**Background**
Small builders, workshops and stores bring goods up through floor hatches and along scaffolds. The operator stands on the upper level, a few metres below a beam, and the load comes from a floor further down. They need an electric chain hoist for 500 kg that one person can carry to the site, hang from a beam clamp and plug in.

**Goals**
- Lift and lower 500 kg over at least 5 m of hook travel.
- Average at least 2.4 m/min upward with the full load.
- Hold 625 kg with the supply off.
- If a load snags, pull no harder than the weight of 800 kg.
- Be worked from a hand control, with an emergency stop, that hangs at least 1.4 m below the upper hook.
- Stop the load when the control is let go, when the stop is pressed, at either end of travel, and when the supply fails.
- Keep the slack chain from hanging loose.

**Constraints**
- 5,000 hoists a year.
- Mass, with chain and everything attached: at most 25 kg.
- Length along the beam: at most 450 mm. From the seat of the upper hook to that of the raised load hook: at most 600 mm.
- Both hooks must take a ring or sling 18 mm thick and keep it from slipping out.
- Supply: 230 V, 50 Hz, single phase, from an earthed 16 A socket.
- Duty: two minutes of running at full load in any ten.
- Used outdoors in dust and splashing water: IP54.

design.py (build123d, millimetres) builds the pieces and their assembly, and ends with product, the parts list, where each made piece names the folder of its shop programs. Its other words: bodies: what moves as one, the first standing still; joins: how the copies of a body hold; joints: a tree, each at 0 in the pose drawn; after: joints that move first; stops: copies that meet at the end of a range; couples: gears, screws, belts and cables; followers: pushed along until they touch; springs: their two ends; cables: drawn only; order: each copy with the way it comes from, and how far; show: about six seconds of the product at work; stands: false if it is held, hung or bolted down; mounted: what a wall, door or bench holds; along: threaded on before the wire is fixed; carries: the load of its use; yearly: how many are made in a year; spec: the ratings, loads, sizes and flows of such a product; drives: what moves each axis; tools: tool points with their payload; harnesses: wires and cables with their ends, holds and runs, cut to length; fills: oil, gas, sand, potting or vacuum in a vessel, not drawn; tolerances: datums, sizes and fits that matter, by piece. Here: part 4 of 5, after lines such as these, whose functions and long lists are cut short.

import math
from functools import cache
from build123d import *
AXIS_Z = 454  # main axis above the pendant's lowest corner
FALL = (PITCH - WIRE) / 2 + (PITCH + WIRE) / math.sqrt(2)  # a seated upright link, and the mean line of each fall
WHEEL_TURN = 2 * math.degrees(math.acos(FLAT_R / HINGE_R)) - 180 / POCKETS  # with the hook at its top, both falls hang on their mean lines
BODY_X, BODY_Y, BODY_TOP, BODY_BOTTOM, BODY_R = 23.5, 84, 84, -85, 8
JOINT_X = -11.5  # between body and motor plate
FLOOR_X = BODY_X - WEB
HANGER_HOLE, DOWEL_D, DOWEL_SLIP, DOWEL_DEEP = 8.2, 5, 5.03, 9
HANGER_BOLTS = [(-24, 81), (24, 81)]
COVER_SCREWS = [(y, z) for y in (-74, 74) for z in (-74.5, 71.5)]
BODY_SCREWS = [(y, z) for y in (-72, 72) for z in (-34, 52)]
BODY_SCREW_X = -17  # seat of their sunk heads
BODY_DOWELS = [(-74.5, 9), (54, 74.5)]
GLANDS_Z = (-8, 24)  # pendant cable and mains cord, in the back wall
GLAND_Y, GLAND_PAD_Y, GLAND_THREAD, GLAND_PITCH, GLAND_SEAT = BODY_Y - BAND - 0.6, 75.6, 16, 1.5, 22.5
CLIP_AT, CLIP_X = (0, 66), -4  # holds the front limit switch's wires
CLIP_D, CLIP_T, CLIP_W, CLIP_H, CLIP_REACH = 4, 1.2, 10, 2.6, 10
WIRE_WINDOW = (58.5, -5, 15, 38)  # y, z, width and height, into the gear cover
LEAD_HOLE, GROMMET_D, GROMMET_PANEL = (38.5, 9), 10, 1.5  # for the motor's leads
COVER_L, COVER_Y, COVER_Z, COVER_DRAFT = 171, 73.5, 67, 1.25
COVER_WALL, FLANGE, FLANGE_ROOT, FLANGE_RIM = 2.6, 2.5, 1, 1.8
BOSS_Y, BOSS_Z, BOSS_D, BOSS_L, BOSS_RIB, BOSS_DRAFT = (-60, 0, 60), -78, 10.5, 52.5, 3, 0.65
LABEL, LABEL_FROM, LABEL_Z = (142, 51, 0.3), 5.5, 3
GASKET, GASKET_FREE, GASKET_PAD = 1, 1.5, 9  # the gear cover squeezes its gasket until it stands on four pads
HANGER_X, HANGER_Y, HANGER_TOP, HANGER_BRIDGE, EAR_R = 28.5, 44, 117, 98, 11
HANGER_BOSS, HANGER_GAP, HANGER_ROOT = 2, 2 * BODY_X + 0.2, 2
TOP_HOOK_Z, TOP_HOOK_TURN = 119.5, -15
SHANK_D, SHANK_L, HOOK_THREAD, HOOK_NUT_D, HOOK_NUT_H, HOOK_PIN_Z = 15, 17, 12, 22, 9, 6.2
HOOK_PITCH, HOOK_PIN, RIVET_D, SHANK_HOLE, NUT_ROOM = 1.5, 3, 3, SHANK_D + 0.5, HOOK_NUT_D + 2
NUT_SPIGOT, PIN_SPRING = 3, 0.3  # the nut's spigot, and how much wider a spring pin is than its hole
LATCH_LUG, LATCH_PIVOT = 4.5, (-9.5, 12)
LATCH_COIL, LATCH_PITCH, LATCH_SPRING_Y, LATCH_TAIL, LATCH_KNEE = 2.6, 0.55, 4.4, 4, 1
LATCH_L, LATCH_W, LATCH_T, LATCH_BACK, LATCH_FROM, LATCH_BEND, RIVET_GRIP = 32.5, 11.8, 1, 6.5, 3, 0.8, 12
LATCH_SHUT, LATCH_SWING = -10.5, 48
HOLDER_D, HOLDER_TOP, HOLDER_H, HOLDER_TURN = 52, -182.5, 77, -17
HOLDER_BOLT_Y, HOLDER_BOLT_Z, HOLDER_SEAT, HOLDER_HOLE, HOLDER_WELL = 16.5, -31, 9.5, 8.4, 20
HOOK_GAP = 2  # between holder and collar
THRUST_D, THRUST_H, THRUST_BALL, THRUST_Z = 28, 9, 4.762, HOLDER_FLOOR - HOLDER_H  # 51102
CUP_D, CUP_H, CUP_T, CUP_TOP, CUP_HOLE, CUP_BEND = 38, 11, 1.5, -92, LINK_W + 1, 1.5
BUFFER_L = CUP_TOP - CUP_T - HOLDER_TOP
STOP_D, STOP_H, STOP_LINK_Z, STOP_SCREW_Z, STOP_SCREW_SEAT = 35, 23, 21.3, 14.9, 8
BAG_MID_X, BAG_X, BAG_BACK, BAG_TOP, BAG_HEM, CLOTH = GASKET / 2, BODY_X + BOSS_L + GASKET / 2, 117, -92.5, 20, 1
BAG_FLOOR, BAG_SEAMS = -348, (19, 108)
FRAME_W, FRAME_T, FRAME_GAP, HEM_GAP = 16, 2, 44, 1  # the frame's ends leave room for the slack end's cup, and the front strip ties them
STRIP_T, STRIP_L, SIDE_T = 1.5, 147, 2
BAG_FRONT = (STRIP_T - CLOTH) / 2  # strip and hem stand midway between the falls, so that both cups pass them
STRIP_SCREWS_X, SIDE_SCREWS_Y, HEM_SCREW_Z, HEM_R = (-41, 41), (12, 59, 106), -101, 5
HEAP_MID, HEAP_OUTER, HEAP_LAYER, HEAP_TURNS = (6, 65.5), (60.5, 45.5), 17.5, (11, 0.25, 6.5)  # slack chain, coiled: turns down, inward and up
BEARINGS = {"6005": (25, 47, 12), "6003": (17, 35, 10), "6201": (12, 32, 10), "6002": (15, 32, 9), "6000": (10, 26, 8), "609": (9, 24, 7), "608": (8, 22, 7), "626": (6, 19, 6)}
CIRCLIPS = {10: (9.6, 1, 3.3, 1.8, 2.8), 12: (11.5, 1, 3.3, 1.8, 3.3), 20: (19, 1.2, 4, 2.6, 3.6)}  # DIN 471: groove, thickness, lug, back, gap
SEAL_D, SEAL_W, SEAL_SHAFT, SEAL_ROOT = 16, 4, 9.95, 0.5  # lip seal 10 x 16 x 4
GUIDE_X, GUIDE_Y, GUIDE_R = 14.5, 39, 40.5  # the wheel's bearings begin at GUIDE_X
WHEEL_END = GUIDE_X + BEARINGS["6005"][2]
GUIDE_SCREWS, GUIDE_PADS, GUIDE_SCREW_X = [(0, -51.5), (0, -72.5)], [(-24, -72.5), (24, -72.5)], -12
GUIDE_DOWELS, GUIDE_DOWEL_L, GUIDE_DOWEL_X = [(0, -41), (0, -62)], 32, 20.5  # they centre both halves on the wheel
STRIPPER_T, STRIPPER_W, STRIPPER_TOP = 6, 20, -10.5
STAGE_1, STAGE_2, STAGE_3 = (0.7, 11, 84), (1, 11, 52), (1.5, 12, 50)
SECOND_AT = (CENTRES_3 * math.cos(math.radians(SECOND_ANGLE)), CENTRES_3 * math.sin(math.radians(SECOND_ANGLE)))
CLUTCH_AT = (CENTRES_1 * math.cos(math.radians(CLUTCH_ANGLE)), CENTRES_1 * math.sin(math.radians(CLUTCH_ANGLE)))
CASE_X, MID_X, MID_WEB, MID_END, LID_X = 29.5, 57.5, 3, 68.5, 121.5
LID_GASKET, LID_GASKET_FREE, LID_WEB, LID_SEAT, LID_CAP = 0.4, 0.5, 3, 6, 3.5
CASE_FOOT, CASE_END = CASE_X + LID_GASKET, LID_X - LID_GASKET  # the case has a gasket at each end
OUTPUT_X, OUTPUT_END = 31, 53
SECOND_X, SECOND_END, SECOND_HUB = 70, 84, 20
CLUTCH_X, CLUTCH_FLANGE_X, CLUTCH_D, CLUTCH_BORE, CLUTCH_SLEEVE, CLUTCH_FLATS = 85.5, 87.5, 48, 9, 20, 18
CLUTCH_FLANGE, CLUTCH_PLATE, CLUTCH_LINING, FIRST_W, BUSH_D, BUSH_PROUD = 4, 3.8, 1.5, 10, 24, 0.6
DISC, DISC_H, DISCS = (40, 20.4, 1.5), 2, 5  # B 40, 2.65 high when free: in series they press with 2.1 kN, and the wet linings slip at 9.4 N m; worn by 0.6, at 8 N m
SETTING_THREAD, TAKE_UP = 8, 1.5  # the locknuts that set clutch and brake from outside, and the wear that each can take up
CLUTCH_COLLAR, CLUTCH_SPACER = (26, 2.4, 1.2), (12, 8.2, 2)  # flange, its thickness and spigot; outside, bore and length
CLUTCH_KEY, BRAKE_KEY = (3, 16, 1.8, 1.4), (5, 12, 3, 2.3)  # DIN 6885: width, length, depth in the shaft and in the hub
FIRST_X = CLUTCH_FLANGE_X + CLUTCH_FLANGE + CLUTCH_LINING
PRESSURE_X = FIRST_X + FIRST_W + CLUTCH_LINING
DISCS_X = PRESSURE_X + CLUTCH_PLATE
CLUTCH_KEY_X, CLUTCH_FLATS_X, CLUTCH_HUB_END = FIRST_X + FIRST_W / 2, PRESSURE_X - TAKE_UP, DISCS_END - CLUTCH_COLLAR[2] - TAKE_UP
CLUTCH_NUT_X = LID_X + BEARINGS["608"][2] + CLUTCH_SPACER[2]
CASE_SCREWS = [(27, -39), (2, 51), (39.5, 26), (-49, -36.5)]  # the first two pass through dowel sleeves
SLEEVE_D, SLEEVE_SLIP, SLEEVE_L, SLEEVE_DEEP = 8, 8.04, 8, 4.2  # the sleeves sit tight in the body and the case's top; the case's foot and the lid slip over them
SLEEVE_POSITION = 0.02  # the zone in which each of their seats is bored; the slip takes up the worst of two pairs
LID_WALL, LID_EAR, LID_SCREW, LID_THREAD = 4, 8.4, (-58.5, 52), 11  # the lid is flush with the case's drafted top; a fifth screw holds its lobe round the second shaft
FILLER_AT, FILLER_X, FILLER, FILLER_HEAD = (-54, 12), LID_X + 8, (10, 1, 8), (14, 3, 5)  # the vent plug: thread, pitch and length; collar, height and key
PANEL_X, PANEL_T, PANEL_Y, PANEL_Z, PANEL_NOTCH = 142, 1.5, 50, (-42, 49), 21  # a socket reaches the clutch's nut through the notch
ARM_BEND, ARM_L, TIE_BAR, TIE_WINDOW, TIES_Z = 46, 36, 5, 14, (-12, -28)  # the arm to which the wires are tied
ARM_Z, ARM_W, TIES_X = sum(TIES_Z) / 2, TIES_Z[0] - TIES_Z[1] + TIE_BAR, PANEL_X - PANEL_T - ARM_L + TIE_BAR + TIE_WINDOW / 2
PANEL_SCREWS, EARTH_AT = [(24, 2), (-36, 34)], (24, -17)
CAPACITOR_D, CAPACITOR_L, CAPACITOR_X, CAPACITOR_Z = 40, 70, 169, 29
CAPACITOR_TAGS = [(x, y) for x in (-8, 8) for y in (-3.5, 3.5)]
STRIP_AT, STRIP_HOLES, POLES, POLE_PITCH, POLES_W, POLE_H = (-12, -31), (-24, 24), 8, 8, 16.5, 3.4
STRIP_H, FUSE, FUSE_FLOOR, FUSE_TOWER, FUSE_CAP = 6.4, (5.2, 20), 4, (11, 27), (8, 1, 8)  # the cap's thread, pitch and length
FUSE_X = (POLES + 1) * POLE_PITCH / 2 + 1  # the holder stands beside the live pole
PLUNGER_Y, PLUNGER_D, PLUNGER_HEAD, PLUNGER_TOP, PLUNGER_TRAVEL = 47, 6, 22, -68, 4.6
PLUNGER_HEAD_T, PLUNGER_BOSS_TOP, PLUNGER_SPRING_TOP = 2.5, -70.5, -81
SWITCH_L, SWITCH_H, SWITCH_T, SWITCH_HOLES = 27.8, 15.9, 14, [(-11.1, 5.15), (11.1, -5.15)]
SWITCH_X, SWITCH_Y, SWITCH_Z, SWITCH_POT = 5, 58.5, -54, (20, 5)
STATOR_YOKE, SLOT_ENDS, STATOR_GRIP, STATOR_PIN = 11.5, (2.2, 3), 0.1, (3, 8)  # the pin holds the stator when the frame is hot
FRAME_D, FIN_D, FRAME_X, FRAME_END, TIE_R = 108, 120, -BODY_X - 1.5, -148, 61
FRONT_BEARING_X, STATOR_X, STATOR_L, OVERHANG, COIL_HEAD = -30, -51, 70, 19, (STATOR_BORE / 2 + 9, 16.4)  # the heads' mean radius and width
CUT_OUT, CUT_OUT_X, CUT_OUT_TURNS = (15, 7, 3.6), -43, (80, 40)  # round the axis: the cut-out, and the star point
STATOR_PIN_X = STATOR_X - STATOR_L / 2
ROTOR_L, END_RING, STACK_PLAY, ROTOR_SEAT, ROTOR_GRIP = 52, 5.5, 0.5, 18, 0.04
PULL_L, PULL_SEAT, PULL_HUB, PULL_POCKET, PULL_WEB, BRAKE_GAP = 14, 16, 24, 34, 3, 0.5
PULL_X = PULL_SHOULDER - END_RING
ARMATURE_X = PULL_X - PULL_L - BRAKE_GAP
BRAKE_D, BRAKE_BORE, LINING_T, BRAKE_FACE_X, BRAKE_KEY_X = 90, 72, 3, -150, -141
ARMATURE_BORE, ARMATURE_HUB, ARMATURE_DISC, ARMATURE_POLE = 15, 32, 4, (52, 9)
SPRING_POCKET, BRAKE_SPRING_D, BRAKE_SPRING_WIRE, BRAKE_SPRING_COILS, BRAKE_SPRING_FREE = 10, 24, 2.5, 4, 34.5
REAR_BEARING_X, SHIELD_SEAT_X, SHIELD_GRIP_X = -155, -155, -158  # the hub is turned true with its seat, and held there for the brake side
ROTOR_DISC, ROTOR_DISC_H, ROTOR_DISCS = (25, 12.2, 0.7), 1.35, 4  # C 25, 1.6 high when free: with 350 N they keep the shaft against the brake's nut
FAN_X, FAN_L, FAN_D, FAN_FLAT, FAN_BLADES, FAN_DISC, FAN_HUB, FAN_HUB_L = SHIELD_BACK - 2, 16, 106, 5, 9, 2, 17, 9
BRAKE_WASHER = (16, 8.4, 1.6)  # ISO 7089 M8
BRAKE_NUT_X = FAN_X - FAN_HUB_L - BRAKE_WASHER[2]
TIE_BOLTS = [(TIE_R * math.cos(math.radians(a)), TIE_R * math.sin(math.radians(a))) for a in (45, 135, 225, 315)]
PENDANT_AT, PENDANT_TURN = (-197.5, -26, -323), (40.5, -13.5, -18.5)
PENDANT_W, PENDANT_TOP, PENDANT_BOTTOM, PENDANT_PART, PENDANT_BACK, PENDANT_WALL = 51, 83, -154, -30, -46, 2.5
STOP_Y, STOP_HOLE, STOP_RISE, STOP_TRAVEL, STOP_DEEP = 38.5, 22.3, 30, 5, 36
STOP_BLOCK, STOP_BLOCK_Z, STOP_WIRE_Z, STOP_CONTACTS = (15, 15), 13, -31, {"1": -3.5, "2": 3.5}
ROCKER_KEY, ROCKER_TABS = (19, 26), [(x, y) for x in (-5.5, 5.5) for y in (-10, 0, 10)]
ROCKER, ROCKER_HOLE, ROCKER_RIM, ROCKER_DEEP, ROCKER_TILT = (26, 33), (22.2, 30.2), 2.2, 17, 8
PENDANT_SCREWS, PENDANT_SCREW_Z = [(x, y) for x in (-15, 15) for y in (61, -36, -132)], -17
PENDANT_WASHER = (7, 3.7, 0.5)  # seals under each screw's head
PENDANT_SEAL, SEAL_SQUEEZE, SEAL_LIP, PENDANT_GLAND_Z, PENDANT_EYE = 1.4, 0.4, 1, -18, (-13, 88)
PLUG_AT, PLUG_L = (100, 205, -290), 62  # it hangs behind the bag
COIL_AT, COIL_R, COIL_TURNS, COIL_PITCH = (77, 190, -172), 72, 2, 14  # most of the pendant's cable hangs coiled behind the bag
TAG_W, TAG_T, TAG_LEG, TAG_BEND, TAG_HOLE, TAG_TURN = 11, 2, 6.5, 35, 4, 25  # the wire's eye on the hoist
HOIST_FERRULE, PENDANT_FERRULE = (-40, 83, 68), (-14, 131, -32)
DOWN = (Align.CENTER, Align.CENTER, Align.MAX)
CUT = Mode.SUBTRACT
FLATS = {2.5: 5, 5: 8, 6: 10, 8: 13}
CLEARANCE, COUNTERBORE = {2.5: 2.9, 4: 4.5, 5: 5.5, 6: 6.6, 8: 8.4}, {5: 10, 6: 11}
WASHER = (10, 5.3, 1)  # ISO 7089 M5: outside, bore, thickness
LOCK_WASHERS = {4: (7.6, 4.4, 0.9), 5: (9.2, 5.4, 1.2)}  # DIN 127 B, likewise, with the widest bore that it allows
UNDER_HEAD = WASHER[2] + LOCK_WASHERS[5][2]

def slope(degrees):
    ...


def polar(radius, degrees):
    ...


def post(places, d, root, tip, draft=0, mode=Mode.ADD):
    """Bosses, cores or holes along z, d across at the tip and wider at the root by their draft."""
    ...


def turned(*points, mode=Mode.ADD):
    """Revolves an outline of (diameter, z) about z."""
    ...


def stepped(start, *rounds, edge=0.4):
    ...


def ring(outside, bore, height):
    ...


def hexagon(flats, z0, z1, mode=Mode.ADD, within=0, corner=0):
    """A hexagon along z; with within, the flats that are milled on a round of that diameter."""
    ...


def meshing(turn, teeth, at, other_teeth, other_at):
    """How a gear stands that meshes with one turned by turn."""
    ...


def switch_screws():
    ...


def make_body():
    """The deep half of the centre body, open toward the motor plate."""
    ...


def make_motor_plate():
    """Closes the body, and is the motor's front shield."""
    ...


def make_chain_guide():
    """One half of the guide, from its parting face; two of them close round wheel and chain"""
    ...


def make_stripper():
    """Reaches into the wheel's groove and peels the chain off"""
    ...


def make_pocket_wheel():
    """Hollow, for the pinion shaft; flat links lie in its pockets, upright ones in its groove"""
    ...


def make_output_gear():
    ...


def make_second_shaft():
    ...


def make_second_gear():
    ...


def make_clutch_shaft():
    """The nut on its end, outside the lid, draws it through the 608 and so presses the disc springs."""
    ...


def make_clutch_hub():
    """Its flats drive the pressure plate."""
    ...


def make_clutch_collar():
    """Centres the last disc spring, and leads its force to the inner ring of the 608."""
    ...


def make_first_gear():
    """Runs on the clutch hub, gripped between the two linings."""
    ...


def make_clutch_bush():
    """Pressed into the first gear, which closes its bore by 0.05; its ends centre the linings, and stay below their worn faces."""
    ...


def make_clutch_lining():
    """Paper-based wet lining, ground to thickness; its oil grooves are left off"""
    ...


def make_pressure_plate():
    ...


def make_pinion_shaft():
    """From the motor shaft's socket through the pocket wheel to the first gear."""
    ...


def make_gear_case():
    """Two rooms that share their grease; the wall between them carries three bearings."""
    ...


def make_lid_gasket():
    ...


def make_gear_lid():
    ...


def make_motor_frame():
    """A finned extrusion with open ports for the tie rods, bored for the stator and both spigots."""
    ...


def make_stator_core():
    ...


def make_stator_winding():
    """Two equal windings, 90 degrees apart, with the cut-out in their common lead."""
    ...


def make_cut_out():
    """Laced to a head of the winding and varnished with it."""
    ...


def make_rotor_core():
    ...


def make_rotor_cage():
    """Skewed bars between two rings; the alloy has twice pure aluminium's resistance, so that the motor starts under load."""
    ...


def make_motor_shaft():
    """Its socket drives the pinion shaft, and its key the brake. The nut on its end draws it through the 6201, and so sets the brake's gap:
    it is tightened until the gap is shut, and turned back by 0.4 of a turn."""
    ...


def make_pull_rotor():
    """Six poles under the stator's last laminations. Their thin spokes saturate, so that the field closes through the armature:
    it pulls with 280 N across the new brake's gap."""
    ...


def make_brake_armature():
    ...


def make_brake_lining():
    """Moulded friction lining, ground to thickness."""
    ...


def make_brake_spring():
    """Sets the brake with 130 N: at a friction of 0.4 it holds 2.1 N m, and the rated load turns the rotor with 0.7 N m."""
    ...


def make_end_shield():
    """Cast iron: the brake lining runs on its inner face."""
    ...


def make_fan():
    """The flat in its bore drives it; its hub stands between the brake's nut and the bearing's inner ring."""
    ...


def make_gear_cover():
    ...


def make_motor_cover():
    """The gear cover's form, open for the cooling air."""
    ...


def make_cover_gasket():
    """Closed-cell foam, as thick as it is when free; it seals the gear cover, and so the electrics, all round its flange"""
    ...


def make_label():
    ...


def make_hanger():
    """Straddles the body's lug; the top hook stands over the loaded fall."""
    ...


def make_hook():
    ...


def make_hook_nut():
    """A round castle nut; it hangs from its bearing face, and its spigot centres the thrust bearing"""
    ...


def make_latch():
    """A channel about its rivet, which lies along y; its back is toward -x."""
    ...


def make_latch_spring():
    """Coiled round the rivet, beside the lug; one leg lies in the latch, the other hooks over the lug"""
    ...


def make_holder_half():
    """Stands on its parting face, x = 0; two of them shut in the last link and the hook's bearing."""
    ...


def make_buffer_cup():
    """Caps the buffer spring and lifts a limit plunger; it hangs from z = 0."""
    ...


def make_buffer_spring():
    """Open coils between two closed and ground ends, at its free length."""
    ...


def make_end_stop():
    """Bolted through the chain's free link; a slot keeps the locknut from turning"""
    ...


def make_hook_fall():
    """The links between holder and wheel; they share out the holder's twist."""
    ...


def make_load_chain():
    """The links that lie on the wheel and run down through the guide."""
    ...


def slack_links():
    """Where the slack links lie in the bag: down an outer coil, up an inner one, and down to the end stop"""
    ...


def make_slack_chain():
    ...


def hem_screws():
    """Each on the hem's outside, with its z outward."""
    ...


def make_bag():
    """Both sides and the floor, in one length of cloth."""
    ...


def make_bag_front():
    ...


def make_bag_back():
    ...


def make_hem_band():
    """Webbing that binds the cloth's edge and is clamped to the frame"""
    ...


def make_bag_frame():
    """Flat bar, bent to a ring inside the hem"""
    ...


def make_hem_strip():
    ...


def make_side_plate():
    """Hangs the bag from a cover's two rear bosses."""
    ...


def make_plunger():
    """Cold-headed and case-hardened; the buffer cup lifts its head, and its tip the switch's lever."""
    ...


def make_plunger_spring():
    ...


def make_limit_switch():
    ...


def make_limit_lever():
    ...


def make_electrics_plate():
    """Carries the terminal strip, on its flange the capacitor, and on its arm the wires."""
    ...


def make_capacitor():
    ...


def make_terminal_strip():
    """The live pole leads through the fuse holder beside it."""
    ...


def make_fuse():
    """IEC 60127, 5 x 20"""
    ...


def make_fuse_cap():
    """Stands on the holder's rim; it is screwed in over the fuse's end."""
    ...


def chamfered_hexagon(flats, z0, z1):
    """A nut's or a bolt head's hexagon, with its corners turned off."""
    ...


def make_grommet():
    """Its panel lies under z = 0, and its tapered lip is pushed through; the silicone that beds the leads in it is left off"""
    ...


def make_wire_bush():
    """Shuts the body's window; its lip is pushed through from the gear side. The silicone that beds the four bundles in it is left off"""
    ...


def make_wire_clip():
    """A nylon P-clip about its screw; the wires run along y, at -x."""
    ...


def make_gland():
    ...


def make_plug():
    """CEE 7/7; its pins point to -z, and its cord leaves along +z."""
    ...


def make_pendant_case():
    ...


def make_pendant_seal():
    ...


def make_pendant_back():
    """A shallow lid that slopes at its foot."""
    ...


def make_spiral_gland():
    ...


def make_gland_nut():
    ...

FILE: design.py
def make_stop_button():
    """Collar, threaded body and a block of two contacts; its wires enter the block's ends."""
    with BuildPart() as button:
        turned((0, -STOP_BLOCK_Z), (22, -STOP_BLOCK_Z), (22, 0), (29.5, 0), (29.5, 3.5), (28, 5), (18, 5), (18, -STOP_TRAVEL - 1), (0, -STOP_TRAVEL - 1))
        with Locations((0, 0, -STOP_BLOCK_Z)):
            Box(*STOP_BLOCK, STOP_DEEP - STOP_BLOCK_Z, align=DOWN)
        with Locations(*[(x, side * STOP_BLOCK[1] / 2, STOP_WIRE_Z) for side in (-1, 1) for x in STOP_CONTACTS.values()]):
            Box(4, 12, 4, mode=CUT)
    return button.part


def make_stop_nut():
    with BuildPart() as nut:
        Cylinder(29 / 2, 6, align=DOWN)
        with PolarLocations(29 / 2, 12):
            Cylinder(1.45, 6, align=DOWN, mode=CUT)
        Cylinder(22 / 2, 6, align=DOWN, mode=CUT)  # M22 x 1.5
    return nut.part


def make_stop_head():
    skirt = 5 + STOP_TRAVEL
    with BuildPart() as head:
        with BuildSketch(Plane.XZ) as outline:
            Polygon((0, -1), (8.95, -1), (8.95, skirt), (13.5, skirt), (13.5, STOP_RISE - 11), (20, STOP_RISE - 8), (20, STOP_RISE - 1), (17, STOP_RISE), (0, STOP_RISE), align=None)
            fillet([v for v in outline.vertices() if v.X > 19], 1.8)
        revolve(axis=Axis.Z)
        with BuildSketch(Plane.XY.offset(STOP_RISE)):  # arrows: twist to release
            for angle in (0, 120, 240):
                SlotArc(CenterArc((0, 0), 14, angle, 85), 1.2)
                with Locations(Location((*polar(14, angle), 0), (0, 0, angle + 30))):
                    RegularPolygon(2.8, 3)
        extrude(amount=-0.5, mode=CUT)
    return head.part


def make_rocker_switch():
    """Two poles, centre off, springing back from both sides; it stops at off, and has to be let go before it reverses."""
    width, length = ROCKER_HOLE[0] - 0.2, ROCKER_HOLE[1] - 0.2
    with BuildPart() as switch:
        with BuildSketch():
            RectangleRounded(*ROCKER, 3)
        extrude(amount=ROCKER_RIM)
        fillet(switch.edges().group_by(Axis.Z)[-1], 1)
        Box(width, length, ROCKER_DEEP, align=DOWN)
        with Locations((0, 0, ROCKER_RIM)):
            Box(ROCKER_KEY[0] + 0.1, ROCKER_KEY[1] + 1.6, 9, align=DOWN, mode=CUT)
        with Locations(*[(side * width / 2, 0, -PENDANT_WALL) for side in (-1, 1)]):
            Box(1.2, 8, 2, align=DOWN)  # catches behind the panel
        with Locations(*[(x, y, -ROCKER_DEEP) for x, y in ROCKER_TABS]):
            Box(4.8, 0.8, 8, align=DOWN)
    return switch.part


def make_rocker():
    half = ROCKER_KEY[1] / 2
    with BuildPart() as rocker:
        with BuildSketch(Plane.YZ):
            with BuildLine():
                Polyline((-half + 1, 6.5), (-half, 0), (-half + 2, -3.5), (half - 2, -3.5), (half, 0), (half - 1, 6.5))
                ThreePointArc((half - 1, 6.5), (0, 4), (-half + 1, 6.5))
            make_face()
        extrude(amount=ROCKER_KEY[0] / 2, both=True)
        fillet([e for e in rocker.edges() if e.center().Z > 3.9], 0.6)
    return rocker.part


def tag_leg(hole):
    """Either end of the tag, from its bend along x."""
    with BuildSketch() as leg:
        Rectangle(TAG_LEG, TAG_W, align=(Align.MIN, Align.CENTER))
        with Locations((TAG_LEG, 0)):
            Circle(TAG_W / 2)
            Circle(hole / 2, mode=CUT)
    return leg.sketch


def tag_eye():
    """The underside of the tag's raised leg, at its bend."""
    return Location((TAG_LEG, 0, 2 * TAG_T), (0, -TAG_BEND, 0)) * Pos(0, 0, -2 * TAG_T)


def make_wire_tag():
    """Lies under a cover screw, and holds the strain wire clear of the flange."""
    with BuildPart() as tag:
        extrude(Location((TAG_LEG, 0), 180) * tag_leg(CLEARANCE[5]), amount=TAG_T)
        revolve(tag.faces().sort_by(Axis.X)[-1], Axis((TAG_LEG, 0, 2 * TAG_T), (0, -1, 0)), TAG_BEND)
        extrude(tag_eye() * tag_leg(TAG_HOLE), amount=TAG_T)
    return tag.part


def make_wire_ferrule():
    """Pressed onto the strain wire's loop."""
    with BuildPart() as ferrule:
        with BuildSketch():
            SlotOverall(6, 4.2)
            SlotOverall(3.4, 1.7, mode=CUT)
        extrude(amount=4.5, both=True)
    return ferrule.part


# ---------------------------------------------------------------- standard parts

def shank(d, length):
    turned((0, 0), (d, 0), (d, -length + 0.12 * d), (0.76 * d, -length), (0, -length))


@cache
def cap_screw(d, length):
    """ISO 4762"""
    head, key = {4: (7, 3), 5: (8.5, 4), 6: (10, 5), 8: (13, 6)}[d]
    with BuildPart() as screw:
        shank(d, length)
        turned((0, 0), (head, 0), (head, 0.9 * d), (0.9 * head, d), (0, d))
        hexagon(key, d, 0.45 * d, CUT)
    return screw.part


@cache
def pan_screw(d, length):
    """ISO 7045, and its kind for plastics"""
    head, high = {2.5: (5, 2.1), 3: (5.6, 2.4), 3.5: (6.6, 2.9), 4: (8, 3.1), 5: (9.5, 3.7)}[d]
    with BuildPart() as screw:
        shank(d, length)
        post([(0, 0)], head, 0, high)
        fillet(screw.edges().group_by(Axis.Z)[-1], 0.55 * high)
        with BuildSketch(Plane.XY.offset(high)):
            Rectangle(0.52 * head, 0.11 * head)
            Rectangle(0.11 * head, 0.52 * head)
        extrude(amount=-0.55 * high, mode=CUT)
    return screw.part


@cache
def hex_bolt(d, length):
    """ISO 4017"""
    head = chamfered_hexagon(FLATS[d], 0, 2 * d / 3)
    with BuildPart() as bolt:
        shank(d, length)
        add(head)
    return bolt.part


@cache
def nut(d, high, collar=0):
    """ISO 4032 or, with the collar that holds its nylon ring, ISO 7040"""
    body = chamfered_hexagon(FLATS[d], 0, high)
    with BuildPart() as part:
        add(body)
        if collar:
            post([(0, 0)], FLATS[d] - 0.3, high, collar)
            fillet(part.edges().group_by(Axis.Z)[-1], 0.12 * d)
        post([(0, 0)], d, 0, max(high, collar), mode=CUT)
    return part.part


def bearing_ring(name, outer):
    bore, outside, width = BEARINGS[name]
    parting = bore + 0.32 * (outside - bore)
    return ring(outside, parting + 0.1, width) if outer else ring(parting, bore, width)


def thrust_washer(bore):
    with BuildPart() as washer:
        post([(0, 0)], THRUST_D - 0.2 * (bore == SHANK_D), 0, (THRUST_H - 0.55 * THRUST_BALL) / 2)
        post([(0, 0)], bore, 0, THRUST_H, mode=CUT)
        with Locations((0, 0, THRUST_H / 2 + 0.02 * THRUST_BALL - 0.02)):
            Torus((SHANK_D + THRUST_D) / 4, 0.52 * THRUST_BALL, mode=CUT)
    return washer.part


def make_thrust_balls():
    race = (SHANK_D + THRUST_D) / 4
    with BuildPart() as balls:
        Cylinder(race + 0.58 * THRUST_BALL, 0.35 * THRUST_BALL)
        Cylinder(race - 0.58 * THRUST_BALL, THRUST_H, mode=CUT)
        with PolarLocations(race, 12):
            Sphere(THRUST_BALL / 2)
    return balls.part


def make_lip_seal():
    """Its open side, toward +z, faces the grease."""
    rim, back = SEAL_D + 0.1, SEAL_SHAFT + 1
    with BuildPart() as seal:
        turned((back, 0), (rim, 0), (rim, SEAL_W - SEAL_ROOT), (rim - 2 * SEAL_ROOT, SEAL_W), (rim - 2, SEAL_W), (rim - 2, 1.2),
               (back + 1.6, 1.2), (back + 1, SEAL_W - 0.4), (back - 0.2, SEAL_W - 0.4), (SEAL_SHAFT, SEAL_W - 1))
    return seal.part


def circlip(size):
    """DIN 471"""
    groove, thick, lug, back, gap = CIRCLIPS[size]
    inner, wide = groove / 2, 0.85 * lug
    with BuildPart() as clip:
        with BuildSketch():
            with Locations((0, 0.2 * back)):
                Circle(inner + 0.8 * back)
            Rectangle(gap + 2 * wide, inner + lug, align=(Align.CENTER, Align.MAX))
            Circle(inner + lug, mode=Mode.INTERSECT)
            Circle(inner, mode=CUT)
            Rectangle(gap, inner + 2 * lug, align=(Align.CENTER, Align.MAX), mode=CUT)
            across = (gap + wide) / 2
            with Locations(*[(side * across, -math.sqrt((inner + lug / 2) ** 2 - across**2)) for side in (-1, 1)]):
                Circle(0.23 * lug, mode=CUT)
        extrude(amount=thick)
    return clip.part


@cache
def lock_washer(d):
    """DIN 127 B, pressed flat."""
    outside, bore, thick = LOCK_WASHERS[d]
    blank = ring(outside, bore, thick)
    with BuildPart() as washer:
        add(blank)
        with Locations(Location((outside / 2, 0, thick / 2), (30, 0, 0))):
            Box(outside / 2, 0.3, 4 * thick, mode=CUT)
    return washer.part


def make_e_clip():
    with BuildPart() as clip:
        with BuildSketch():
            Circle(11 / 2)
            Circle(5 / 2, mode=CUT)
            Polygon((0, -2.05), (2, -2.05), (6, -3.6), (6, 3.6), (2, 2.05), (0, 2.05), align=None, mode=CUT)
        extrude(amount=0.7)
    return clip.part


def key(width, length):
    """DIN 6885 A"""
    with BuildPart() as part:
        with BuildSketch():
            SlotOverall(length, width)
        extrude(amount=width)
        chamfer(part.edges().group_by(Axis.Z)[0] + part.edges().group_by(Axis.Z)[-1], {3: 0.2, 5: 0.3}[width])
    return part.part


@cache
def disc_spring(size, high):
    """DIN 2093, pressed down to that height; its inner edge is up."""
    outside, bore, thick = size
    with BuildPart() as disc:
        turned((outside, 0), (outside, thick), (bore, high), (bore, high - thick))
    return disc.part


def make_vent_plug():
    """The sizes of DIN 908; its valve and its seal ring are left off"""
    (d, _, length), (collar, high, key) = FILLER, FILLER_HEAD
    with BuildPart() as plug:
        stepped(-length, (d, 0), (collar, high))
        hexagon(key, high, high - key, CUT)
        post([(0, 0)], 1.5, -length, 0, mode=CUT)
    return plug.part


def make_tie_rod():
    with BuildPart() as rod:
        shank(5, 150)
    return rod.part


def dowel_pin(length):
    """ISO 2338"""
    with BuildPart() as dowel:
        stepped(0, (DOWEL_D, length))
    return dowel.part


def spring_pin(d, length):
    """ISO 8752, as wide as it is before its hole closes it."""
    with BuildPart() as pin:
        Cylinder((d + PIN_SPRING) / 2, length)
        Cylinder((d + PIN_SPRING) / 2 - 0.2 * d, length, mode=CUT)
        Box(1.1, d, length, align=(Align.CENTER, Align.MAX, Align.CENTER), mode=CUT)
    return pin.part


def make_rivet():
    with BuildPart() as rivet:
        with BuildSketch(Plane.XZ):
            with BuildLine():
                Polyline((2.6, 0), (1.5, 0), (1.5, -RIVET_GRIP), (2.6, -RIVET_GRIP))
                RadiusArc((2.6, -RIVET_GRIP), (0, -RIVET_GRIP - 1.8), 2.8)
                Line((0, -RIVET_GRIP - 1.8), (0, 1.8))
                RadiusArc((0, 1.8), (2.6, 0), 2.8)
            make_face()
        revolve(axis=Axis.Z)
    return rivet.part


# ---------------------------------------------------------------- places

HOIST = Pos(0, 0, AXIS_Z)


def on_x(x, at=(0, 0), turn=0, flip=False):
    """Stands a piece's z along the hoist's x or, flipped, along -x."""
    return HOIST * Plane(origin=(x, *at), x_dir=(0, 1, 0), z_dir=(1, 0, 0)).location * Rot(0, 0, turn) * Rot(0, 180 * flip, 0)


def in_series(x, high, count, at=(0, 0), first=0):
    """The places of disc springs that lie against each other from x on; with first 1, the stack begins with an inner edge."""
    return [on_x(x + high * (k + (k + first) % 2), at, flip=(k + first) % 2) for k in range(count)]


def spot(place, x=0, y=0, z=0):
    """A piece's point in the product."""
    return [round(v, 3) for v in (place * Pos(x, y, z)).position]


def way(place, x=0, y=0, z=0):
    """A piece's direction in the product."""
    return [round(v, 6) for v in (place * Pos(x, y, z)).position - place.position]


SECOND_TURN = meshing(WHEEL_TURN, STAGE_3[2], (0, 0), STAGE_3[1], SECOND_AT)
CLUTCH_TURN = meshing(SECOND_TURN, STAGE_2[2], SECOND_AT, STAGE_2[1], CLUTCH_AT)
FIRST_TURN = meshing(0, STAGE_1[1], (0, 0), STAGE_1[2], CLUTCH_AT)
BEARING_PLACES = {
    "6005": [on_x(GUIDE_X), on_x(-GUIDE_X, flip=True)], "6002": [on_x(CASE_X, SECOND_AT, flip=True), on_x(MID_X, SECOND_AT)],
    "609": [on_x(MID_END, CLUTCH_AT, flip=True)], "608": [on_x(LID_X, CLUTCH_AT)], "6000": [on_x(MID_END, flip=True)], "626": [on_x(LID_X)],
    "6003": [on_x(FRONT_BEARING_X, flip=True)], "6201": [on_x(REAR_BEARING_X, flip=True)]}

MOTOR_COVER, GEAR_COVER = on_x(-BODY_X, flip=True), on_x(BODY_X + GASKET)
LABEL_AT = LABEL_FROM + LABEL[0] / 2
LABEL_PLACE = MOTOR_COVER * Location((COVER_Y - LABEL_AT * slope(COVER_DRAFT), LABEL_Z, LABEL_AT), (0, 90 - COVER_DRAFT, 0))
TAG = MOTOR_COVER * Location((*COVER_SCREWS[1], FLANGE), TAG_TURN)
TAG_EYE = TAG * tag_eye() * Pos(TAG_LEG, 0, TAG_T / 2)
COVER_SEATS = [cover * Pos(*at, FLANGE + TAG_T * (cover is MOTOR_COVER and at == COVER_SCREWS[1])) for cover in (MOTOR_COVER, GEAR_COVER) for at in COVER_SCREWS]
BAG_SEATS = [cover * Pos(side * y, BOSS_Z, BOSS_L + SIDE_T) for cover, side in ((MOTOR_COVER, -1), (GEAR_COVER, 1)) for y in BOSS_Y[1:]]
HEM_SEATS = [HOIST * place * Pos(0, 0, STRIP_T if k < 4 else SIDE_T) for k, place in enumerate(hem_screws())]
HOLDER = HOIST * Location((0, -FALL, HOLDER_TOP), (0, 0, HOLDER_TURN))
HOOKS = [HOIST * Location((0, -FALL, TOP_HOOK_Z), (0, 0, TOP_HOOK_TURN)), HOLDER * Location((0, 0, -HOLDER_H - HOOK_GAP), (0, 180, 0))]
LATCHES = [hook * Location((LATCH_PIVOT[0], 0, LATCH_PIVOT[1]), (0, LATCH_SHUT, 0)) for hook in HOOKS]
THRUST = HOLDER * Pos(0, 0, THRUST_Z)
END_STOP = HOIST * Plane((*HEAP_MID, BAG_FLOOR + CLOTH), x_dir=(*tuple(slack_links()[-1].x_dir)[:2], 0), z_dir=(0, 0, 1)).location
PLUNGERS = [HOIST * Pos(0, side * PLUNGER_Y, CUP_TOP) for side in (-1, 1)]
SWITCHES = [HOIST * Plane((SWITCH_X - (1 + side) * SWITCH_T / 2, side * SWITCH_Y, SWITCH_Z), x_dir=(0, -side, 0), z_dir=(side, 0, 0)).location for side in (-1, 1)]
GLANDS = [HOIST * Location((0, GLAND_Y, z), (-90, 0, 0)) for z in GLANDS_Z]
CUT_OUT_PLACE, STAR_POINT = (on_x(CUT_OUT_X, turn=turn) * Plane((COIL_HEAD[0] + COIL_HEAD[1] / 2, 0, 0), x_dir=(0, -1, 0), z_dir=(1, 0, 0)).location for turn in CUT_OUT_TURNS)
CLIP = on_x(CLIP_X, CLIP_AT, -90, True)
BUSH = on_x(FLOOR_X, WIRE_WINDOW[:2])
STRIP = on_x(PANEL_X + PANEL_T, STRIP_AT)
CAPACITOR = HOIST * Location((CAPACITOR_X, -PANEL_Y + PANEL_T, CAPACITOR_Z), (-90, 0, 0))
PLUG = HOIST * Pos(*PLUG_AT)
PENDANT = HOIST * Location(PENDANT_AT, PENDANT_TURN)
STOP_BUTTON = PENDANT * Pos(0, STOP_Y, 0)
PENDANT_GLAND = PENDANT * Location((0, PENDANT_TOP, PENDANT_GLAND_Z), (-90, 0, 0))
FERRULES = [HOIST * Location(HOIST_FERRULE, (0, 50, 0)), PENDANT * Location(PENDANT_FERRULE, (-90, 0, 0))]

if __name__ == "__main__":
    guide, holder_half, latch, latch_spring, hook_nut, cup = make_chain_guide(), make_holder_half(), make_latch(), make_latch_spring(), make_hook_nut(), make_buffer_cup()
    washer, lining = ring(*WASHER), make_clutch_lining()
    assembly = Compound(children=[
        on_x(0) * make_body(),  # Body-1
        on_x(0) * make_motor_plate(),  # Motor plate-1
        *[on_x(JOINT_X - 7.5, at) * dowel_pin(16) for at in BODY_DOWELS],  # Dowel
        *[on_x(GUIDE_DOWEL_X, at, flip=True) * dowel_pin(GUIDE_DOWEL_L) for at in GUIDE_DOWELS],  # Guide dowel
        *[on_x(BODY_SCREW_X, at, flip=True) * cap_screw(6, 20) for at in BODY_SCREWS],  # Body screw
        *[on_x(0, flip=flip) * guide for flip in (False, True)],  # Chain guide half
        on_x(-STRIPPER_T / 2) * make_stripper(),  # Stripper-1
        *[on_x(GUIDE_SCREW_X, at, flip=True) * cap_screw(5, 35) for at in GUIDE_SCREWS],  # Guide screw
        on_x(0, turn=WHEEL_TURN) * make_pocket_wheel(),  # Pocket wheel-1
        on_x(-WHEEL_END) * make_lip_seal(),  # Lip seal-1
        on_x(0, turn=WHEEL_TURN) * make_output_gear(),  # Output gear-1
        on_x(OUTPUT_END) * circlip(20),  # Wheel circlip-1
        on_x(0, SECOND_AT, SECOND_TURN) * make_second_shaft(),  # Second shaft-1
        on_x(0, SECOND_AT, SECOND_TURN) * make_second_gear(),  # Second gear-1
        on_x(SECOND_END, SECOND_AT) * circlip(12),  # Circlip-1
        on_x(0, CLUTCH_AT, CLUTCH_TURN) * make_clutch_shaft(),  # Clutch shaft-1
        on_x(CLUTCH_KEY_X, CLUTCH_AT, CLUTCH_TURN) * Location((CLUTCH_BORE / 2 - CLUTCH_KEY[2], 0, 0), (0, 90, 0)) * key(*CLUTCH_KEY[:2]),  # Clutch key-1
        on_x(0, CLUTCH_AT, CLUTCH_TURN) * make_clutch_hub(),  # Clutch hub-1
        *[on_x(x, CLUTCH_AT) * lining for x in (FIRST_X - CLUTCH_LINING, FIRST_X + FIRST_W)],  # Clutch lining
        on_x(FIRST_X, CLUTCH_AT, FIRST_TURN) * make_first_gear(),  # First gear-1
        on_x(FIRST_X, CLUTCH_AT) * make_clutch_bush(),  # Clutch bush-1
        on_x(PRESSURE_X, CLUTCH_AT, CLUTCH_TURN) * make_pressure_plate(),  # Pressure plate-1
        *[place * disc_spring(DISC, DISC_H) for place in in_series(DISCS_X, DISC_H, DISCS, CLUTCH_AT)],  # Disc spring
        on_x(0, CLUTCH_AT) * make_clutch_collar(),  # Clutch collar-1
        on_x(CLUTCH_NUT_X, CLUTCH_AT, flip=True) * ring(*CLUTCH_SPACER),  # Clutch spacer-1
        on_x(CLUTCH_NUT_X, CLUTCH_AT) * nut(SETTING_THREAD, 6.8, 9.2),  # Clutch nut-1
        on_x(0) * make_pinion_shaft(),  # Pinion shaft-1
        on_x(MID_END) * circlip(10),  # Pinion circlip-1
        on_x(0) * make_gear_case(),  # Gear case-1
        *[on_x(x - SLEEVE_L / 2, at) * ring(SLEEVE_D, 5.5, SLEEVE_L) for x in (CASE_X + LID_GASKET / 2, CASE_END + LID_GASKET / 2) for at in CASE_SCREWS[:2]],  # Dowel sleeve
        *[on_x(x + (LID_GASKET - LID_GASKET_FREE) / 2) * make_lid_gasket() for x in (CASE_END, CASE_X)],  # Lid gasket
        on_x(0) * make_gear_lid(),  # Gear lid-1
        *[on_x(LID_X + LID_SEAT, at) * cap_screw(5, 110) for at in CASE_SCREWS],  # Case screw
        on_x(LID_X + LID_SEAT, LID_SCREW) * cap_screw(4, 16),  # Lid screw-1
        on_x(FILLER_X, FILLER_AT) * make_vent_plug(),  # Vent plug-1
        *[place * bearing_ring("6005", True) for place in BEARING_PLACES["6005"]],  # Bearing 6005 outer ring
        *[place * bearing_ring("6005", False) for place in BEARING_PLACES["6005"]],  # Bearing 6005 inner ring
        *[place * bearing_ring("6002", True) for place in BEARING_PLACES["6002"]],  # Bearing 6002 outer ring
        *[place * bearing_ring("6002", False) for place in BEARING_PLACES["6002"]],  # Bearing 6002 inner ring
        *[place * bearing_ring("609", True) for place in BEARING_PLACES["609"]],  # Bearing 609 outer ring
        *[place * bearing_ring("609", False) for place in BEARING_PLACES["609"]],  # Bearing 609 inner ring
        *[place * bearing_ring("608", True) for place in BEARING_PLACES["608"]],  # Bearing 608 outer ring
        *[place * bearing_ring("608", False) for place in BEARING_PLACES["608"]],  # Bearing 608 inner ring
        *[place * bearing_ring("6000", True) for place in BEARING_PLACES["6000"]],  # Bearing 6000 outer ring
        *[place * bearing_ring("6000", False) for place in BEARING_PLACES["6000"]],  # Bearing 6000 inner ring
        *[place * bearing_ring("626", True) for place in BEARING_PLACES["626"]],  # Bearing 626 outer ring
        *[place * bearing_ring("626", False) for place in BEARING_PLACES["626"]],  # Bearing 626 inner ring
        *[place * bearing_ring("6003", True) for place in BEARING_PLACES["6003"]],  # Bearing 6003 outer ring
        *[place * bearing_ring("6003", False) for place in BEARING_PLACES["6003"]],  # Bearing 6003 inner ring
        *[place * bearing_ring("6201", True) for place in BEARING_PLACES["6201"]],  # Bearing 6201 outer ring
        *[place * bearing_ring("6201", False) for place in BEARING_PLACES["6201"]],  # Bearing 6201 inner ring
        on_x(FRAME_END) * make_motor_frame(),  # Motor frame-1
        on_x(STATOR_X - STATOR_L) * make_stator_core(),  # Stator core-1
        HOIST * Pos(STATOR_PIN_X, 0, (FRAME_D - STATOR_PIN[1]) / 2) * spring_pin(*STATOR_PIN),  # Stator pin-1
        on_x(STATOR_X - STATOR_L) * make_stator_winding(),  # Stator winding-1
        CUT_OUT_PLACE * make_cut_out(),  # Thermal cut-out-1
        on_x(0) * make_motor_shaft(),  # Motor shaft-1
        on_x(STATOR_X - ROTOR_L) * make_rotor_core(),  # Rotor core-1
        on_x(STATOR_X - ROTOR_L) * make_rotor_cage(),  # Rotor cage-1
        on_x(PULL_X - PULL_L) * make_pull_rotor(),  # Pull rotor-1
        on_x(ARMATURE_X - SPRING_POCKET) * make_brake_spring(),  # Brake spring-1
        on_x(BRAKE_KEY_X) * Location((ARMATURE_BORE / 2 - BRAKE_KEY[2], 0, 0), (0, 90, 0)) * key(*BRAKE_KEY[:2]),  # Brake key-1
        on_x(BRAKE_FACE_X + LINING_T) * make_brake_armature(),  # Brake armature-1
        on_x(BRAKE_FACE_X) * make_brake_lining(),  # Brake lining-1
        on_x(0) * make_end_shield(),  # End shield-1
        *[on_x(JOINT_X - 1.5, at) * make_tie_rod() for at in TIE_BOLTS],  # Tie rod
        *[on_x(SHIELD_SEAT_X, at, flip=True) * nut(5, 4.7, 6.2) for at in TIE_BOLTS],  # Tie nut
        on_x(FAN_X, flip=True) * make_fan(),  # Fan-1
        *[place * disc_spring(ROTOR_DISC, ROTOR_DISC_H) for place in in_series(REAR_BEARING_X, ROTOR_DISC_H, ROTOR_DISCS, first=1)],  # Rotor disc spring
        on_x(BRAKE_NUT_X) * ring(*BRAKE_WASHER),  # Brake washer-1
        on_x(BRAKE_NUT_X, flip=True) * nut(SETTING_THREAD, 6.8, 9.2),  # Brake nut-1
        *[place * make_plunger() for place in PLUNGERS],  # Plunger
        *[place * Pos(0, 0, PLUNGER_HEAD_T) * make_plunger_spring() for place in PLUNGERS],  # Plunger spring
        *[place * Pos(0, 0, PLUNGER_BOSS_TOP - CUP_TOP) * make_e_clip() for place in PLUNGERS],  # E-clip
        *[place * make_limit_switch() for place in SWITCHES],  # Limit switch
        *[place * make_limit_lever() for place in SWITCHES],  # Limit switch lever
        *[on_x(SWITCH_X - SWITCH_T, at, flip=True) * pan_screw(3, 20) for at in switch_screws()],  # Switch screw
        CLIP * make_wire_clip(),  # Wire clip-1
        CLIP * Pos(0, 0, CLIP_H) * pan_screw(4, 10),  # Clip screw-1
        *[place * make_gland() for place in GLANDS],  # Gland
        on_x(-BODY_X, LEAD_HOLE, flip=True) * make_grommet(),  # Lead grommet-1
        BUSH * make_wire_bush(),  # Wire bush-1
        on_x(PANEL_X) * make_electrics_plate(),  # Electrics plate-1
        *[on_x(PANEL_X + PANEL_T, at) * pan_screw(4, 8) for at in PANEL_SCREWS],  # Plate screw
        on_x(PANEL_X + PANEL_T, EARTH_AT) * lock_washer(4),  # Earth lock washer-1
        on_x(PANEL_X + PANEL_T + LOCK_WASHERS[4][2], EARTH_AT) * pan_screw(4, 10),  # Earth screw-1
        STRIP * make_terminal_strip(),  # Terminal strip-1
        *[STRIP * Pos(along, 0, STRIP_H) * pan_screw(2.5, 12) for along in STRIP_HOLES],  # Strip screw
        *[STRIP * Location((along, 0, -PANEL_T), (180, 0, 0)) * nut(2.5, 2) for along in STRIP_HOLES],  # Strip nut
        STRIP * Pos(FUSE_X, 0, FUSE_FLOOR) * make_fuse(),  # Fuse-1
        STRIP * Pos(FUSE_X, 0, FUSE_TOWER[1]) * make_fuse_cap(),  # Fuse cap-1
        CAPACITOR * make_capacitor(),  # Capacitor-1
        CAPACITOR * Location((0, 0, -PANEL_T), (180, 0, 0)) * nut(8, 6.8),  # Capacitor nut-1
        PLUG * make_plug(),  # Mains plug-1
        MOTOR_COVER * make_motor_cover(),  # Motor cover-1
        LABEL_PLACE * make_label(),  # Rating label-1
        TAG * make_wire_tag(),  # Wire tag-1
        on_x(BODY_X + (GASKET - GASKET_FREE) / 2) * make_cover_gasket(),  # Cover gasket-1
        GEAR_COVER * make_gear_cover(),  # Gear cover-1
        *[seat * washer for seat in COVER_SEATS + BAG_SEATS + HEM_SEATS],  # Washer
        *[seat * Pos(0, 0, WASHER[2]) * lock_washer(5) for seat in COVER_SEATS + BAG_SEATS + HEM_SEATS],  # Spring washer
        *[seat * Pos(0, 0, UNDER_HEAD) * pan_screw(5, 16) for seat in COVER_SEATS + BAG_SEATS],  # Cover screw
        on_x(0) * make_hanger(),  # Hanger-1
        *[on_x(HANGER_X + HANGER_BOSS, at) * cap_screw(8, 75) for at in HANGER_BOLTS],  # Hanger bolt
        *[on_x(-HANGER_X - HANGER_BOSS, at, 15, True) * nut(8, 6.8, 9.2) for at in HANGER_BOLTS],  # Hanger nut
        *[place * make_hook() for place in HOOKS],  # Hook
        *[place * Pos(0, 0, -SHANK_L) * hook_nut for place in HOOKS],  # Hook nut
        *[place * Location((0, 0, -SHANK_L - HOOK_PIN_Z), (90, 0, 0)) * spring_pin(HOOK_PIN, 20) for place in HOOKS],  # Hook pin
        *[place * latch for place in LATCHES],  # Latch
        *[place * Location((0, LATCH_SPRING_Y, 0), (90, 0, 0)) * latch_spring for place in LATCHES],  # Latch spring
        *[place * Location((0, -RIVET_GRIP / 2, 0), (90, 0, 0)) * make_rivet() for place in LATCHES],  # Latch rivet
        *[HOLDER * Rot(0, 0, turn) * holder_half for turn in (0, 180)],  # Holder half
        *[HOLDER * Location((HOLDER_SEAT, side * HOLDER_BOLT_Y, HOLDER_BOLT_Z), (0, 90, 0)) * hex_bolt(8, 30) for side in (-1, 1)],  # Holder bolt
        *[HOLDER * Location((-HOLDER_SEAT, side * HOLDER_BOLT_Y, HOLDER_BOLT_Z), (0, -90, 0)) * nut(8, 6.8, 9.2) for side in (-1, 1)],  # Holder nut
        THRUST * thrust_washer(SHANK_D + 1),  # Thrust bearing housing washer-1
        THRUST * Pos(0, 0, THRUST_H / 2) * make_thrust_balls(),  # Thrust bearing balls-1
        THRUST * Location((0, 0, THRUST_H), (180, 0, 0)) * thrust_washer(SHANK_D),  # Thrust bearing shaft washer-1
        *[place * make_buffer_spring() for place in (HOLDER, END_STOP * Pos(0, 0, STOP_H))],  # Buffer spring
        *[place * Pos(0, 0, BUFFER_L + CUP_T) * cup for place in (HOLDER, END_STOP * Pos(0, 0, STOP_H))],  # Buffer cup
        HOIST * make_hook_fall(),  # Hook fall-1
        HOIST * make_load_chain(),  # Load chain-1
        HOIST * make_slack_chain(),  # Slack chain-1
        END_STOP * make_end_stop(),  # End stop-1
        END_STOP * Location((STOP_SCREW_SEAT, 0, STOP_SCREW_Z), (0, 90, 0)) * cap_screw(6, 25),  # End stop screw-1
        END_STOP * Location((-STOP_SCREW_SEAT, 0, STOP_SCREW_Z), (0, -90, 90)) * nut(6, 5.2, 7),  # End stop nut-1
        HOIST * make_bag(),  # Chain bag-1
        HOIST * make_bag_front(),  # Bag front-1
        HOIST * make_bag_back(),  # Bag back-1
        HOIST * make_hem_band(),  # Hem band-1
        HOIST * make_bag_frame(),  # Bag frame-1
        *[HOIST * Location((BAG_MID_X, y, HEM_SCREW_Z), (90, turn, 0)) * make_hem_strip() for y, turn in ((BAG_FRONT, 0), (BAG_BACK, 180))],  # Hem strip
        *[on_x(x) * make_side_plate() for x in (BAG_MID_X - BAG_X - SIDE_T, BAG_MID_X + BAG_X)],  # Side plate
        *[seat * Pos(0, 0, UNDER_HEAD) * pan_screw(5, 16) for seat in HEM_SEATS],  # Hem screw
        *[HOIST * place * Location((0, 0, -CLOTH - FRAME_T), (180, 0, 0)) * nut(5, 4.7, 6.2) for place in hem_screws()],  # Hem nut
        PENDANT * make_pendant_case(),  # Pendant case-1
        PENDANT * Pos(0, 0, PENDANT_PART - PENDANT_SEAL - SEAL_SQUEEZE / 2) * make_pendant_seal(),  # Pendant seal-1
        PENDANT * make_pendant_back(),  # Pendant back-1
        *[PENDANT * Location((*at, PENDANT_SCREW_Z), (180, 0, 0)) * ring(*PENDANT_WASHER) for at in PENDANT_SCREWS],  # Nylon washer
        *[PENDANT * Location((*at, PENDANT_SCREW_Z - PENDANT_WASHER[2]), (180, 0, 0)) * pan_screw(3.5, 13) for at in PENDANT_SCREWS],  # Pendant screw
        PENDANT_GLAND * make_spiral_gland(),  # Spiral gland-1
        PENDANT_GLAND * Location((0, 0, -PENDANT_WALL - 0.5), (180, 0, 0)) * make_gland_nut(),  # Gland nut-1
        STOP_BUTTON * make_stop_button(),  # Stop button-1
        STOP_BUTTON * make_stop_head(),  # Stop button head-1
        STOP_BUTTON * Pos(0, 0, -PENDANT_WALL) * make_stop_nut(),  # Stop button nut-1
        PENDANT * make_rocker_switch(),  # Rocker switch-1
        PENDANT * make_rocker(),  # Rocker-1
        *[place * make_wire_ferrule() for place in FERRULES],  # Wire ferrule
    ])


# ---------------------------------------------------------------- product

def made(name, material, finish, **more):
    return {name: {"folder": name.lower().replace(" ", "_"), "material": material, "finish": finish, **more}}


def bought(name, what, material=None, finish=None, grams=None, **more):
    return {name: {"bought": what, **{word: value for word, value in (("material", material), ("finish", finish), ("grams", grams)) if value}, **more}}


def thread(male, d, pitch, z0, z1, places=((0, 0),)):
    return {"threads": [{"male": male, "d": d, "pitch": pitch, "from": [*at, z0], "to": [*at, z1]} for at in places]}


def sleeve_seats(d, mouth, way):
    return [{"at": [*at, mouth + way * SLEEVE_DEEP / 2], "d": d, "size": "H7", "position": SLEEVE_POSITION} for at in CASE_SCREWS[:2]]


def sleeve_datums(mouth, way):
    """A joint face, and the two seats in it."""
    x, y = CASE_SCREWS[0]
    return [[x + SLEEVE_D / 2 + 1, y, mouth], *[seat["at"] for seat in sleeve_seats(SLEEVE_SLIP, mouth, way)]]


def copies(name, last, first=1):
    return [f"{name}-{k}" for k in range(first, last + 1)]


def rings(name, k=1):
    return [f"Bearing {name} outer ring-{k}", f"Bearing {name} inner ring-{k}"]


def put(what, side=None, travel=0, **more):
    return {"put": [what] if isinstance(what, str) else what, **({"from": list(side), "travel": travel} if side else {}), **more}


def group(name, steps, side, travel):
    return [{"group": name, "steps": steps}, put("@" + name, side, travel)]


def hinge(name, on, moves, place, axis=(0, 0, 1), **more):
    return {"name": name, "type": "hinge", "on": on, "moves": moves, "at": spot(place), "axis": way(place, *axis), **more}


def slide(name, on, moves, place, travel, axis=(0, 0, 1), **more):
    return {**hinge(name, on, moves, place, axis, range=[0, travel], **more), "type": "slide"}


def screwed(screw, first, last, side, washers_before=0):
    """The steps for screws that have a plain and a spring washer each."""
    washers = [put(copies(name, washers_before + last, washers_before + first), side, 8) for name in ("Washer", "Spring washer")]
    return [*washers, put(copies(screw, last, first), side, 20)]


def latch_steps(k):
    place = LATCHES[k - 1]
    return [put(f"Hook-{k}"), put(f"Latch spring-{k}", way(place, y=1), 12), put(f"Latch-{k}", way(place, -1, 0, -0.2), 15, turn={"at": spot(place), "axis": way(place, y=1), "angle": 25}), put(f"Latch rivet-{k}", way(place, y=-1), 16)]


def coil(x, y, z, radius=COIL_R):
    """Points of a coil behind the bag; it comes down at the right and leaves at the bottom."""
    return [(x + across, y - COIL_PITCH * k / 8, z + up) for k in range(-1, 8 * COIL_TURNS + 2) for across, up in [polar(radius, -45 * k)]]


def strand(points):
    """A line of the frame through the points, each with its heading."""
    points = [Vector(*p) for p in points]
    return [["frame", list(p), [round(v, 3) for v in (points[min(k + 1, len(points) - 1)] - points[max(k - 1, 0)]).normalized()]] for k, p in enumerate(points)]


def on_hoist(*points):
    return [spot(HOIST, *point) for point in points]


def terminals(on, by, place, out, pins, **more):
    """Single wire ends on a unit, each at its named pin."""
    middle = [sum(values) / len(pins) for values in zip(*pins.values())]
    return {"on": on, "by": by, "at": spot(place, *middle), "out": way(place, *out), "pins": {name: spot(place, *at) for name, at in pins.items()}, **more}


def cut_out_lead(side):
    return {"on": "Thermal cut-out-1", "by": "lead", "at": spot(CUT_OUT_PLACE, CUT_OUT[0] / 2, -1.5 * side, CUT_OUT[2] / 2), "out": way(CUT_OUT_PLACE, 1)}


def tie(bar):
    return {"tie": "Electrics plate-1", "at": spot(on_x(TIES_X, (ARM_BEND + 2 * PANEL_T + 4, TIES_Z[bar]))), "along": list(RIGHT)}


def capacitor_tags(**pins):
    """Each pin with its tag; the first two tags are side A. The spades are crimped on once their wires have passed the bush."""
    return terminals("Capacitor-1", "spade 6.3", CAPACITOR, ABOVE, {pin: (*CAPACITOR_TAGS[tag], CAPACITOR_L + 2) for pin, tag in pins.items()}, fitted_in_place=True)
